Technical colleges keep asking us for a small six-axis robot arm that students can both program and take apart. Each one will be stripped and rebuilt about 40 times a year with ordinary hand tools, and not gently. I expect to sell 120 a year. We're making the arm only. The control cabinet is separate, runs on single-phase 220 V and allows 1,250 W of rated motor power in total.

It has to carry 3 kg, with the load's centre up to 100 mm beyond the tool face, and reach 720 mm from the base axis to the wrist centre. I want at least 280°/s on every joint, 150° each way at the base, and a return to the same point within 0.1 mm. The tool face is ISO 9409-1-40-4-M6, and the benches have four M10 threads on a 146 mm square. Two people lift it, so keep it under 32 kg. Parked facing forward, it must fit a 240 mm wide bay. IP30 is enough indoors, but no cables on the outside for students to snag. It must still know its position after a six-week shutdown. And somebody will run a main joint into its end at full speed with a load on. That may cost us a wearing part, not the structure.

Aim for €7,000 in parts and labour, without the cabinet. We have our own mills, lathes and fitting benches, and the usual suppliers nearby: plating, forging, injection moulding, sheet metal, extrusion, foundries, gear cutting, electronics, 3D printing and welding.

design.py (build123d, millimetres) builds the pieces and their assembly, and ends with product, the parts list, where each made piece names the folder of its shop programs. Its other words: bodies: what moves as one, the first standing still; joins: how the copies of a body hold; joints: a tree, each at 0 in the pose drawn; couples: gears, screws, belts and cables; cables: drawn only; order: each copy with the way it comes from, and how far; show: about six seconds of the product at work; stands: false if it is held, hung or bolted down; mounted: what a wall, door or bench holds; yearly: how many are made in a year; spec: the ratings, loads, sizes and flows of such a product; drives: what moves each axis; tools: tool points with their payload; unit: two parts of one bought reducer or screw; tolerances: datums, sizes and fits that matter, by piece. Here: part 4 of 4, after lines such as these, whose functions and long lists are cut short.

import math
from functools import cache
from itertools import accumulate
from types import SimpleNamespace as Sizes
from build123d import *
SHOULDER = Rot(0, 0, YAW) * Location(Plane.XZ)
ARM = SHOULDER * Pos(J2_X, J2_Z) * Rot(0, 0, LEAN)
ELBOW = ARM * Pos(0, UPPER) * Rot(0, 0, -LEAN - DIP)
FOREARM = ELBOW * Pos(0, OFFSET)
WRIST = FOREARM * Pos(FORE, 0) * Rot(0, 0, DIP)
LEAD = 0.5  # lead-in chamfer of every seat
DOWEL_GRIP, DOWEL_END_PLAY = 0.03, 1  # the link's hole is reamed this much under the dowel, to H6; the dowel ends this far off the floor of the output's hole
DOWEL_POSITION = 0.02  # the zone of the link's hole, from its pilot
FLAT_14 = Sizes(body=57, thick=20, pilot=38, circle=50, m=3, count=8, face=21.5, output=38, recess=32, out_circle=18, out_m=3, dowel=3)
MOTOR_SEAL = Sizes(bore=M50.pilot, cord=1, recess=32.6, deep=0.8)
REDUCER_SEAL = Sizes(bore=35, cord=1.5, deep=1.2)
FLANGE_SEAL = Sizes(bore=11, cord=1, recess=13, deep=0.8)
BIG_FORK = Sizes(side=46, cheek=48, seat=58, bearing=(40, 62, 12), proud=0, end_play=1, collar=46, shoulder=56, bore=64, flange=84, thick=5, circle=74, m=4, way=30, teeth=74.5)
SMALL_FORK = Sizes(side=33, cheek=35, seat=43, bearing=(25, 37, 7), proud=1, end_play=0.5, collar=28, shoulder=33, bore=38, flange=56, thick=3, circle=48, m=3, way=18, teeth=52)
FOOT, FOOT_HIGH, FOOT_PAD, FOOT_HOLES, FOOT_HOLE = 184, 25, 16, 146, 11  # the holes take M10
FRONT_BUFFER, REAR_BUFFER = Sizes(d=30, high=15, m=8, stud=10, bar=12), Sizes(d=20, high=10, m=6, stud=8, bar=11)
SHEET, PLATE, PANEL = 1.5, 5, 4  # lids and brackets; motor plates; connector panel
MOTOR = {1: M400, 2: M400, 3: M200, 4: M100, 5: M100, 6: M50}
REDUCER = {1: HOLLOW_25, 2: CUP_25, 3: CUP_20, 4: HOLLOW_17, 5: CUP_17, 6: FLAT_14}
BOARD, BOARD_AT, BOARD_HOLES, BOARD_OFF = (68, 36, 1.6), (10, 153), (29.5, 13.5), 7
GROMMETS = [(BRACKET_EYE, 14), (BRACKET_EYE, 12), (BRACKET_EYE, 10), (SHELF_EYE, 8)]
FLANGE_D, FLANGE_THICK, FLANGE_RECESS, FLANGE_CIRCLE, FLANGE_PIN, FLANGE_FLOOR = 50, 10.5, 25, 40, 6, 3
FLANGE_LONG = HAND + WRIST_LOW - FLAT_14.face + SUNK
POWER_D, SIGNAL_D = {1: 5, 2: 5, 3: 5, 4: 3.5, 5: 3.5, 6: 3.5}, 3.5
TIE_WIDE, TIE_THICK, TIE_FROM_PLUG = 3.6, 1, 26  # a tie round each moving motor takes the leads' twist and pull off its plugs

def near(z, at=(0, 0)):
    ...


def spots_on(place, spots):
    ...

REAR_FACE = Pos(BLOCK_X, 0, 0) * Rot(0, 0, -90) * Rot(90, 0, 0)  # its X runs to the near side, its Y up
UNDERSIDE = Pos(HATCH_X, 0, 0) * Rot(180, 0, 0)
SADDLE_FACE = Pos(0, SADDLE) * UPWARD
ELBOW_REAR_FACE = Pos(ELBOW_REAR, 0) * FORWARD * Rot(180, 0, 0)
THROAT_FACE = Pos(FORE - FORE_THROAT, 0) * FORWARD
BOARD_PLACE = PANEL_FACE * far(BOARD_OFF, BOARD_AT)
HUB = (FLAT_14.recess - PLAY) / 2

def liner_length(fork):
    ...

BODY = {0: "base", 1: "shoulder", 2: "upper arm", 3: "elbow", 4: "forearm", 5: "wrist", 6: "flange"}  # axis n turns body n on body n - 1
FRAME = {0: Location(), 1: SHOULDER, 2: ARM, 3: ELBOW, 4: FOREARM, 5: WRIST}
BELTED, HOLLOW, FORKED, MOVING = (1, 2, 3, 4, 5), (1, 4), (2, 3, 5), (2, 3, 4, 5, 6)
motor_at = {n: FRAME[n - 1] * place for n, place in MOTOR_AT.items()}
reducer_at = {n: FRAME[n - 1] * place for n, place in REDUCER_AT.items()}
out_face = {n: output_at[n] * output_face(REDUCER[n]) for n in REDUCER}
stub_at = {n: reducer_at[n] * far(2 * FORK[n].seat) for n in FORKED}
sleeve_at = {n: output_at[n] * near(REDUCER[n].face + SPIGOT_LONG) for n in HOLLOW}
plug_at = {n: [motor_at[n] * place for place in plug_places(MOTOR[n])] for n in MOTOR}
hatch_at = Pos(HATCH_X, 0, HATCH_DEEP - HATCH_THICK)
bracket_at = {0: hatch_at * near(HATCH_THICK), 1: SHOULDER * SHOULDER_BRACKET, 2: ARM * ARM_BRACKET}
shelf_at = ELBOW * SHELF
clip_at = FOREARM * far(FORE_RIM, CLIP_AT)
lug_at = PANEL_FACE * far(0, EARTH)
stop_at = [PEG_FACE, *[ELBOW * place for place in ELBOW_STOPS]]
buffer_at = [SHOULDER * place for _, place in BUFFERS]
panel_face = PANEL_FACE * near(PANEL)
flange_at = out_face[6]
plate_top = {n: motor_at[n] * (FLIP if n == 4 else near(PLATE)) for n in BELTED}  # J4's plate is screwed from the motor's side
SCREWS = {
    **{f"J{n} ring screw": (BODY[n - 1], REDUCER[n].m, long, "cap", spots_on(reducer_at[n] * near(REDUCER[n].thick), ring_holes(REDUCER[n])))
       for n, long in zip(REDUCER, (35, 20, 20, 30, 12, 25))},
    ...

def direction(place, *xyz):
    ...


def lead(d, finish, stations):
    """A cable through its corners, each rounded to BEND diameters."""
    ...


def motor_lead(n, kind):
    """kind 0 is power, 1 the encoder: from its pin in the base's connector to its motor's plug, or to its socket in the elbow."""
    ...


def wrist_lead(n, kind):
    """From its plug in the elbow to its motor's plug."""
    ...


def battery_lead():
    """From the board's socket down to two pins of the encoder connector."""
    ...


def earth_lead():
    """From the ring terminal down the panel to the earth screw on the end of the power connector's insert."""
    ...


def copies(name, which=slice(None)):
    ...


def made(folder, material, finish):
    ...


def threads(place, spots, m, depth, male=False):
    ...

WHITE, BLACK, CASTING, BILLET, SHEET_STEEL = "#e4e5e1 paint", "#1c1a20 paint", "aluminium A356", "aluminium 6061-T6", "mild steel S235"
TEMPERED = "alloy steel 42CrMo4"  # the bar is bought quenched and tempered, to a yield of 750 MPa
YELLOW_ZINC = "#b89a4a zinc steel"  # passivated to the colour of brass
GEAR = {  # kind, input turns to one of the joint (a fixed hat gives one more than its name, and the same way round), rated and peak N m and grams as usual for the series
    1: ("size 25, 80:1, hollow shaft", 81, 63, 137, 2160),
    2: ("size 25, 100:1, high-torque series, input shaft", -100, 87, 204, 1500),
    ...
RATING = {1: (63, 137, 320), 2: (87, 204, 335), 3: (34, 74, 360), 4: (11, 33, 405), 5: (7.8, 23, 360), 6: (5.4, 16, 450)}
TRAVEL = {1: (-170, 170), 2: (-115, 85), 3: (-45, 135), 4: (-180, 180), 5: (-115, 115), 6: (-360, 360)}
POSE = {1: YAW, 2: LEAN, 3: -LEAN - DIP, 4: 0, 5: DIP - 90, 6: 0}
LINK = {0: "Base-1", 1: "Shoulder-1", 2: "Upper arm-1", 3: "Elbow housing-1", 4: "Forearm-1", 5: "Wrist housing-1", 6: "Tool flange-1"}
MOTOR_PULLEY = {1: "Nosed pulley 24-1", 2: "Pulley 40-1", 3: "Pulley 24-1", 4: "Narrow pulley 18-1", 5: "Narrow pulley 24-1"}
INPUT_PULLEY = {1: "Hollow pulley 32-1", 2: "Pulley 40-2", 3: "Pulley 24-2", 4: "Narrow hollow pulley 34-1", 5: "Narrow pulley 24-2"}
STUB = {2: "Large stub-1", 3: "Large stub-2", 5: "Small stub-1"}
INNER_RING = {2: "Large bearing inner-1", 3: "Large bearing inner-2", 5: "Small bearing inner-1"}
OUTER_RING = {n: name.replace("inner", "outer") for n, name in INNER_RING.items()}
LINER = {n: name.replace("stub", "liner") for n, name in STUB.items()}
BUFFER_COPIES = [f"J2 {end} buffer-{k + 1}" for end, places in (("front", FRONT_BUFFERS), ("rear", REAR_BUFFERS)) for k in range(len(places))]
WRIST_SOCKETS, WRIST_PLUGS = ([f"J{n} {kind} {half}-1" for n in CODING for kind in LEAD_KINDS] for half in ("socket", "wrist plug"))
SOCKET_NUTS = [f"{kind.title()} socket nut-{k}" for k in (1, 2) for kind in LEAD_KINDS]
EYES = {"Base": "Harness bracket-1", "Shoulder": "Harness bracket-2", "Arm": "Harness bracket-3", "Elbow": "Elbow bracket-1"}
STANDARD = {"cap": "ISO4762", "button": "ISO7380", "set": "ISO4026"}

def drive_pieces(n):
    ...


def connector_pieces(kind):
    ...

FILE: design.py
def body_copies():
    bodies = {BODY[n]: [LINK[n]] for n in BODY}
    bodies["shoulder"] += ["Shoulder cover-1", "Far shoulder cover-1", "Shoulder lid-1", "Harness bracket-2", "Shoulder grommet-1", "Shoulder cable tie-1", "J1 sleeve-1", *BUFFER_COPIES]
    bodies["upper arm"] += ["Arm cover-1", "Far arm cover-1", "Harness bracket-3", "Arm grommet-1", "Arm cable tie-1"]
    bodies["elbow"] += ["Elbow cap-1", "Stop post-1", "Stop post-2", "Stop pad-2", "Stop pad-3", "Elbow bracket-1", "Elbow grommet-1", "Elbow cable tie-1",
                        *WRIST_SOCKETS, *SOCKET_NUTS, *WRIST_PLUGS]
    bodies["forearm"] += ["Forearm cover-1", "Far forearm cover-1", "Forearm lid-1", "J4 sleeve-1", "Cable clip-1"]
    bodies["wrist"] += ["Wrist cap-1", "J6 motor O-ring-1", "J6 reducer O-ring-1"]
    bodies["flange"] += ["J6 flange O-ring-1"]
    for n in MOTOR:
        bodies[BODY[n - 1]] += [f"J{n} motor-1", f"J{n} reducer housing-1", f"Power plug-{n}", f"Encoder plug-{n}"]
        bodies[BODY[n]] += [f"J{n} reducer output-1", f"J{n} dowel-1"]
    for n in MOVING:
        bodies[BODY[n - 1]] += [f"J{n} motor tie-1"]
    for n in BELTED:
        bodies[BODY[n - 1]] += [f"J{n} motor plate-1", f"J{n} belt-1", *copies(f"J{n} plate washer")]
        bodies[f"J{n} input"] = [f"J{n} wave generator-1", INPUT_PULLEY[n]]
        bodies[f"J{n} motor"] = [f"J{n} rotor-1", MOTOR_PULLEY[n]]
    bodies["J6 input"] = ["J6 wave generator-1", "J6 rotor-1"]
    for n in FORKED:
        bodies[BODY[n - 1]] += [STUB[n], INNER_RING[n], LINER[n]]
        bodies[BODY[n]] += [OUTER_RING[n]]
    for name, (body, *_) in SCREWS.items():
        bodies[body] += copies(name)
    return bodies


def link_tolerances(n):
    """A link's datums are its face on the output, its pilot and its dowel's hole."""
    unit = REDUCER[n]
    face, pilot = (Location(), HUB) if unit is FLAT_14 else (FRAME[n].inverse() * out_face[n], unit.spigot / 2)
    spots = [(-unit.out_circle / 2, 0, 0), (-pilot, 0, 2 * LEAD), ((unit.out_circle - unit.dowel + DOWEL_GRIP) / 2, 0, 2 * LEAD)]
    datums = [[round(v, 4) for v in place.position] for place in spots_on(face, spots)]
    return {"datums": datums, "features": [{"at": datums[-1], "size": "H6", "position": DOWEL_POSITION}]}


def hinge(name, on, moves, place, **more):
    return {"name": name, "type": "hinge", "on": on, "moves": moves, "at": [round(v, 4) for v in place.position], "axis": direction(place, 0, 0, 1), **more}


def put(names, place, travel, way=(0, 0, 1)):
    return {"put": names if isinstance(names, list) else [names], "from": direction(place, *way), "travel": travel}


def moved_in(name, place, *moves):
    return {"put": [name], "path": [direction(place, *move) for move in moves]}


def screw_in(name, which=slice(None), travel=None):
    _, _, length, _, places = SCREWS[name]
    return put(copies(name, which), places[which][0], travel or length + 5)


def one_by_one(name, travel=None):
    return [screw_in(name, slice(k, k + 1), travel) for k in range(len(SCREWS[name][4]))]


def link_group(n, *more):
    """The dowel is pressed into the bare link over an anvil, by a hollow punch that stops on the link's face and so sets its height."""
    return {"group": BODY[n], "steps": [{"put": [LINK[n]]}, put(f"J{n} dowel-1", out_face[n], 20, (0, 0, -1)), *more]}


def reducer_steps(n):
    """Built aside with its pulley and sleeve; set in, and screwed down."""
    steps = [{"put": [f"J{n} reducer housing-1", f"J{n} reducer output-1", f"J{n} wave generator-1"]}]
    if n in FORKED:
        steps += [put(INPUT_PULLEY[n], reducer_at[n], 40), screw_in(f"J{n} input set screw")]
    if n in HOLLOW:
        steps += [put(INPUT_PULLEY[n], reducer_at[n], 40, (0, 0, -1)), *([screw_in("J1 pulley screw")] if n == 1 else one_by_one("J4 pulley screw")),
                  put(f"J{n} sleeve-1", sleeve_at[n], 90), screw_in(f"J{n} sleeve screw")]
    return [{"group": f"J{n} reducer", "steps": steps}, put(f"@J{n} reducer", reducer_at[n], 120), screw_in(f"J{n} ring screw", travel=70)]


def plug_steps(n):
    return [put([f"Power plug-{n}", f"Encoder plug-{n}"], plug_at[n][0], 15)]


def motor_steps(n, *moves):
    """Built aside on its plate; set in by these moves in its own frame, and screwed down."""
    steps = [{"put": [f"J{n} motor-1", f"J{n} rotor-1"]}, put(f"J{n} motor plate-1", motor_at[n], 40), screw_in(f"J{n} motor screw", travel=MOTOR[n].length + 15),
             put(MOTOR_PULLEY[n], motor_at[n], 40), screw_in(f"J{n} motor set screw")] + (plug_steps(n) if n in (1, 5) else [])
    if n == 1:  # the belt goes in with the motor, and the reducer's pulley is lowered into its loop
        steps += [put("J1 belt-1", motor_at[1], 40)]
    return [{"group": f"J{n} drive", "steps": steps}, moved_in(f"@J{n} drive", motor_at[n], *moves),
            put(copies(f"J{n} plate washer"), plate_top[n], 100), screw_in(f"J{n} plate screw", travel=100)]


def belt_step(n):
    # The belt is endless and is never levered over a flange. At J2, J3 and J5 it is hung on the reducer's pulley and slid over the open end of the motor's;
    # at J4 it is laid in through the reducer's bore first, and both pulleys enter it by their open ends.
    # The plate stands slid in meanwhile, and its screws are tightened only when the belt is tensioned
    return {"put": [f"J{n} belt-1"], "in_place": "wound"}


def fork_steps(n):
    """The reducer from the near side; the output's screws from the far side, and then the stub with its bearing pressed on beforehand."""
    stub = [{"put": [STUB[n]]}, put([INNER_RING[n], OUTER_RING[n]], stub_at[n], 30, (0, 0, -1)), put(LINER[n], stub_at[n], 40)]
    return [*reducer_steps(n), screw_in(f"J{n} output screw", travel=130), {"group": f"J{n} stub", "steps": stub}, put(f"@J{n} stub", stub_at[n], 60), screw_in(f"J{n} stub screw", travel=40)]


def tie_step(n):
    return {"put": [f"J{n} motor tie-1"], "in_place": "tied"}


def bracket_steps(n, name):
    return [put(f"Harness bracket-{n + 1}", bracket_at[n], 40), screw_in(name, travel=40), *eye_steps(list(EYES)[n])]


def eye_steps(name):
    return [{"put": [f"{name} grommet-1"], "in_place": "opened"}, {"put": [f"{name} cable tie-1"], "in_place": "tied"}]


def cover_steps(name, frame):
    half = len(SCREWS[f"{name} cover screw"][4]) // 2
    return [put(f"{name} cover-1", frame, 50), screw_in(f"{name} cover screw", slice(half), 35),
            put(f"Far {name.lower()} cover-1", frame, 50, (0, 0, -1)), screw_in(f"{name} cover screw", slice(half, None), 35)]


def stop_steps(k, post):
    return [put(post, stop_at[k], 35), put(f"Stop pad-{k + 1}", stop_at[k], 25)]


product = {
    "name": "Six-axis training robot arm, 3 kg, 720 mm",
    "yearly": 120,
    "pieces": {
        "Base": made("base", CASTING, BLACK),
        **{name: made(name.lower().replace(" ", "_"), CASTING, WHITE) for name in ("Shoulder", "Upper arm", "Elbow housing", "Forearm")},
        "Wrist housing": made("wrist_housing", BILLET, WHITE),
        "Tool flange": made("tool_flange", "steel C45", "blackened steel"),
        **{name: made(name.lower().replace(" ", "_"), "PA12", WHITE) for name in (
            "Shoulder cover", "Far shoulder cover", "Arm cover", "Far arm cover", "Forearm cover", "Far forearm cover", "Elbow cap", "Wrist cap")},
        "Shoulder lid": made("shoulder_lid", "aluminium 5052-H32", WHITE),
        "Forearm lid": made("forearm_lid", "aluminium 5052-H32", WHITE),
        "Bottom plate": made("bottom_plate", SHEET_STEEL, "zinc steel"),
        "Connector box": made("connector_box", BILLET, BLACK),
        "Connector panel": made("connector_panel", SHEET_STEEL, BLACK),
        "Battery board": made("battery_board", "FR4", "green plastic"),
        "J1 stop post": made("j1_stop_post", TEMPERED, "blackened steel"),
        "Stop post": made("stop_post", TEMPERED, YELLOW_ZINC),
        "Stop pad": made("stop_pad", "TPU", "#7a5424 plastic"),
        "Harness bracket": made("harness_bracket", SHEET_STEEL, "zinc steel"),
        "Elbow bracket": made("elbow_bracket", SHEET_STEEL, "zinc steel"),
        **{name: made(name.lower().replace(" ", "_"), BILLET, "aluminium") for name in (
            "Nosed pulley 24", "Hollow pulley 32", "Pulley 40", "Pulley 24", "Narrow pulley 18", "Narrow hollow pulley 34", "Narrow pulley 24")},
        **{name: made(name.lower().replace(" ", "_"), "acetal (POM)", "white plastic") for name in ("J1 sleeve", "J4 sleeve")},
        **{name: made(name.lower().replace(" ", "_"), "steel C45", "blackened steel") for name in ("Large stub", "Small stub")},
        **{name: piece for n in MOTOR for name, piece in drive_pieces(n).items()},
        "Large bearing inner": {"bought": "ball bearing 6908-2RS C3, 40 x 62 x 12", "finish": "steel", "grams": 40},
        "Large bearing outer": {"bought": "ball bearing 6908-2RS C3, 40 x 62 x 12", "finish": "steel", "grams": 70},
        "Small bearing inner": {"bought": "BEARING 6805"},  # ordered as 6805-2RS C3
        "Small bearing outer": {"bought": "BEARING 6805"},
        **{f"J6 {name} O-ring": {"bought": f"ORING {seal.bore}x{seal.cord}", "material": "rubber NBR", "finish": "black rubber"}
           for name, seal in (("motor", MOTOR_SEAL), ("reducer", REDUCER_SEAL), ("flange", FLANGE_SEAL))},
        "Power connector": {"bought": "heavy-duty connector 10 B, 42 pins and earth, 250 V 10 A, bulkhead housing with two levers", "finish": "zinc steel", "grams": 190},
        "Encoder connector": {"bought": "heavy-duty connector 10 B, 42 sockets and screen, bulkhead housing with two levers", "finish": "zinc steel", "grams": 190},
        "Power plug": {"bought": "keyed servo power and brake plug, 6 poles, 250 V 10 A", "finish": "black plastic", "grams": 8},
        "Encoder plug": {"bought": "keyed servo encoder plug, 7 poles", "finish": "black plastic", "grams": 8},
        **connector_pieces(0),
        **connector_pieces(1),
        **{name: {"bought": f"polyurethane buffer {size.d} x {size.high}, 90 Shore A, with stud M{size.m} x {size.stud}", "material": "TPU", "finish": "white rubber",
                  "threads": threads(Location(), [(0, 0)], size.m, size.stud, male=True)} for name, size in (("J2 front buffer", FRONT_BUFFER), ("J2 rear buffer", REAR_BUFFER))},
        **{f"{name} grommet": {"bought": f"split sleeve grommet with beaded tail, {eye} x {bore} for {SHEET} mm sheet", "material": "rubber", "finish": "black rubber"}
           for name, (eye, bore) in zip(EYES, GROMMETS)},
        **{name: {"bought": f"neoprene sleeving {fork.way - 2} x {fork.way}, cut to {liner_length(fork):g}", "material": "rubber", "finish": "black rubber"}
           for name, fork in (("Large liner", BIG_FORK), ("Small liner", SMALL_FORK))},
        **{f"{name} cable tie": {"bought": f"nylon cable tie {TIE_WIDE} x 140", "material": "PA6", "finish": "white plastic"} for name in EYES},
        "Cable clip": {"bought": "nylon P-clip for flat cable 7 x 3.5, hole for M3", "material": "PA6", "finish": "white plastic"},
        "Base bracket nut": {"bought": "ISO4032 M4"},
        "Earth terminal": {"bought": "ring terminal M6, 1.5 mm2, tinned", "material": "copper", "finish": "steel"},
        "Board spacer": {"bought": f"nylon spacer 6 x 3.2 x {BOARD_OFF}", "material": "PA6", "finish": "white plastic"},
        "Earth washer": {"bought": "ISO7089 M6"},
        "Earth nut": {"bought": "ISO4032 M6"},
        # Screws in reducers, motors, plates, pulleys, stubs and brackets go in with medium thread locker, which is not listed as a join
        **{name: {"bought": f"{STANDARD[head]} M{m}x{length}", "finish": "blackened steel"} for name, (_, m, length, head, _) in SCREWS.items()},
    },
    "bodies": body_copies(),
    "joins": [
        *[[f"J{n} dowel-1", LINK[n], "press"] for n in REDUCER],
        # The motors' plugs latch in their sockets and come off by hand; the latch is not drawn
        *[[f"{kind} plug-{n}", f"J{n} motor-1", "press"] for n in MOTOR for kind in ("Power", "Encoder")],
        *[[plug, socket, "snap"] for plug, socket in zip(WRIST_PLUGS, WRIST_SOCKETS)],
        *[[f"Stop pad-{k}", post, "press"] for k, post in enumerate(("J1 stop post-1", "Stop post-1", "Stop post-2"), 1)],
        *[[f"J{n} motor tie-1", f"J{n} motor-1", "tie"] for n in MOVING],
        *[pair for name, eye in EYES.items() for pair in ([f"{name} cable tie-1", f"{name} grommet-1", "tie"], [f"{name} grommet-1", eye, "press"])],
        *[pair for n in FORKED for pair in ([INNER_RING[n], STUB[n], "press"], [LINER[n], STUB[n], "glue"])],
    ],
    "tolerances": {LINK[n].removesuffix("-1"): link_tolerances(n) for n in REDUCER},
    "joints": [
        *[hinge(f"J{n}", BODY[n - 1], BODY[n], reducer_at[n], range=[limit - POSE[n] for limit in TRAVEL[n]]) for n in REDUCER],
        *[hinge(f"J{n} input", BODY[n - 1], f"J{n} input", reducer_at[n]) for n in REDUCER],
        *[hinge(f"J{n} motor", BODY[n - 1], f"J{n} motor", motor_at[n]) for n in BELTED],
    ],
    "couples": [
        *[{"follows": f"J{n} input", "drive": f"J{n}", "ratio": GEAR[n][1], "between": [f"J{n} wave generator-1", f"J{n} reducer output-1"], "unit": True} for n in REDUCER],
        *[{"follows": f"J{n} motor", "drive": f"J{n} input", "between": [MOTOR_PULLEY[n], INPUT_PULLEY[n]], "belt": f"J{n} belt-1"} for n in BELTED],
    ],
    "drives": [{"joint": f"J{n}", "by": [f"J{n} motor-1", f"J{n} rotor-1"], "rated": rated, "peak": peak, "speed": speed, "brake": True} for n, (rated, peak, speed) in RATING.items()],
    "tools": [{"on": "Tool flange-1", "at": list((flange_at * near(FLANGE_LONG)).position), "payload_kg": 3}],
    # The cabinet (left out) holds six servo drives and the two-channel stop relay, which cuts their torque and the brake rail.
    # Its breaker fuses the supply, and each drive cuts its motor off on overload; the motors have no cut-out of their own.
    # Rail 1, motor phases, 220 V from drives 1 to 6: 8.5, 8.5, 4.5, 3.3, 3.3 and 3.3 A peak; 10 A pins of the power connector, then power leads 1 to 6 (ETFE cores of 0.5 and 0.34 mm2, with earth).
    # The power leads of J5 and J6 part at 7 A sockets in the elbow, and their encoder leads at smaller ones; the live side has the female contacts.
    # Rail 2, brakes, 24 V 2 A from the cabinet, 0.3 A each, switched by each drive's brake output: two more cores in each power lead.
    # Rail 3, encoders, 5 V 0.15 A each and a serial pair from each drive: the encoder connector, then encoder leads 1 to 6.
    # Rail 4, encoder back-up, 3.6 V 0.3 mA from the lithium cell on the battery board: the battery lead, bridged to each encoder lead at the encoder connector.
    # Earth: from the power connector to the stud on the panel, and through each power lead to its motor and casting.
    "cables": [
        *[lead(POWER_D[n], "orange rubber", motor_lead(n, 0)) for n in MOTOR],
        *[lead(SIGNAL_D, "green rubber", motor_lead(n, 1)) for n in MOTOR],
        *[lead(POWER_D[n], "orange rubber", wrist_lead(n, 0)) for n in (5, 6)],
        *[lead(SIGNAL_D, "green rubber", wrist_lead(n, 1)) for n in (5, 6)],
        lead(2.5, "red plastic", battery_lead()),
        lead(3, "yellow plastic", earth_lead()),
    ],
    # Both harnesses are made and tested beforehand, and are threaded with all axes at mid-travel: the main one from the base upward with its plugs first, and the wrist's
    # from the wrist backward with its round plugs first, one by one. Ties, clip, bottom plate and panel follow when they lie
    "order": [
        {"put": ["Base-1"]},
        *motor_steps(1, (0, 0, 0.5), (150, 0, 0)), *reducer_steps(1), *stop_steps(0, "J1 stop post-1"), screw_in("J1 stop screw", travel=40),
        link_group(1), put("@shoulder", reducer_at[1], 60), screw_in("J1 output screw", travel=110),
        *motor_steps(2, (0, 0, 170)),
        *[moved_in(f"{kind} plug-2", motor_at[2], (6, 0, 0), (0, 0, -70)) for kind in ("Power", "Encoder")], tie_step(2),
        put("Shoulder lid-1", SHOULDER * SADDLE_FACE, 150), screw_in("Shoulder lid screw", travel=150),
        *[put(name, place, 150) for name, place in zip(BUFFER_COPIES, buffer_at)],
        link_group(2), put("@upper arm", ARM, 160, (0, 1, 0)), *fork_steps(2), belt_step(2), *bracket_steps(1, "Shoulder bracket screw"),
        *motor_steps(3, (0, 0, 150)),
        *[moved_in(f"{kind} plug-3", motor_at[3], (5, 0, 0), (0, 0, -70)) for kind in ("Power", "Encoder")], tie_step(3),
        link_group(3), put("@elbow", ELBOW, 150, (0, 1, 0)), *fork_steps(3), belt_step(3), *bracket_steps(2, "Arm bracket screw"),
        *stop_steps(1, "Stop post-1"), *stop_steps(2, "Stop post-2"), *one_by_one("J3 stop screw", 35),
        belt_step(4), *motor_steps(4, (0, 0, -130)), *reducer_steps(4),
        *[moved_in(f"{kind} plug-4", motor_at[4], (5, 0, 0), (0, 0, -70)) for kind in ("Power", "Encoder")], tie_step(4),
        {"group": "shelf", "steps": [{"put": ["Elbow bracket-1"]}, put(WRIST_SOCKETS, shelf_at, 30), put(SOCKET_NUTS, shelf_at, 30, (0, 0, -1))]},
        put("@shelf", shelf_at, 60), screw_in("Elbow bracket screw", travel=60), *eye_steps("Elbow"), put(WRIST_PLUGS, shelf_at, 45),
        link_group(4), put("@forearm", reducer_at[4], 40), screw_in("J4 output screw", travel=300),
        put("Forearm lid-1", FOREARM * THROAT_FACE, 130), screw_in("Forearm lid screw", travel=130),
        link_group(5), put("@wrist", FOREARM, 100, (1, 0, 0)), *fork_steps(5), *motor_steps(5, (0, 0, 130)), belt_step(5), tie_step(5),
        put("J6 motor O-ring-1", WRIST, 120, (0, 1, 0)), put(["J6 motor-1", "J6 rotor-1"], WRIST, 120, (0, 1, 0)), screw_in("J6 motor screw", travel=100), *plug_steps(6), tie_step(6),

        put("J6 reducer O-ring-1", reducer_at[6], 30), *reducer_steps(6), screw_in("J6 end screw", travel=20),
        link_group(6, put("J6 flange O-ring-1", flange_at, 20, (0, 0, -1))),
        put("@flange", flange_at, 30), screw_in("J6 output screw", travel=25),
        put("Cable clip-1", clip_at, 20), screw_in("Clip screw"),
        {"group": "bottom", "steps": [{"put": ["Bottom plate-1"]}, put("Harness bracket-1", hatch_at, 20), screw_in("Base bracket screw"),
                                      put(["Base bracket nut-1", "Base bracket nut-2"], hatch_at, 15), *eye_steps("Base")]},
        put("@bottom", UNDERSIDE, 110), screw_in("Bottom plate screw"),
        {"group": "panel", "steps": [
            {"put": ["Connector panel-1"]}, put(["Power connector-1", "Encoder connector-1"], panel_face, 30), screw_in("Connector screw", travel=45),
            put("Earth terminal-1", lug_at, 20), screw_in("Earth stud"), put("Earth washer-1", panel_face, 20), put("Earth nut-1", panel_face, 20),
            put([f"Board spacer-{k}" for k in (1, 2, 3, 4)], BOARD_PLACE, 20), put("Battery board-1", BOARD_PLACE, 20), screw_in("Board screw")]},
        put("Connector box-1", REAR_FACE, 30), put("@panel", REAR_FACE, 50), screw_in("Box screw"),
        *cover_steps("Shoulder", SHOULDER), *cover_steps("Arm", ARM), *cover_steps("Forearm", FOREARM),
        put("Elbow cap-1", ELBOW * ELBOW_REAR_FACE, 60), screw_in("Elbow cap screw", travel=50),
        moved_in("Wrist cap-1", WRIST, (0, 4, 0), (90, 0, 0)), screw_in("Wrist cap screw", travel=25),
    ],
    "show": [
        {"move": {"J1": -35, "J2": -62, "J3": 22, "J5": 40}, "seconds": 1.3},
        {"move": {"J2": -25, "J3": 30, "J5": 85}, "seconds": 0.9},
        {"move": {"J1": 75, "J4": 90, "J5": 140, "J6": 180}, "seconds": 1.5},
        {"move": {"J2": -62, "J3": 22, "J4": 0, "J5": 40, "J6": 360}, "seconds": 1.2},
        {"move": {"J1": 0, "J2": 0, "J3": 0, "J5": 0, "J6": 0}, "seconds": 1.4},
    ],
    "stands": False,
    "mounted": ["Base-1"],
    "spec": {"grams": 27000, "volts": 220, "watts": 1250, "ip": 30, "mates": [["Tool flange-1", f"PCD {FLANGE_CIRCLE}"], ["Base-1", f"holes {FOOT_HOLES}"]]},
}
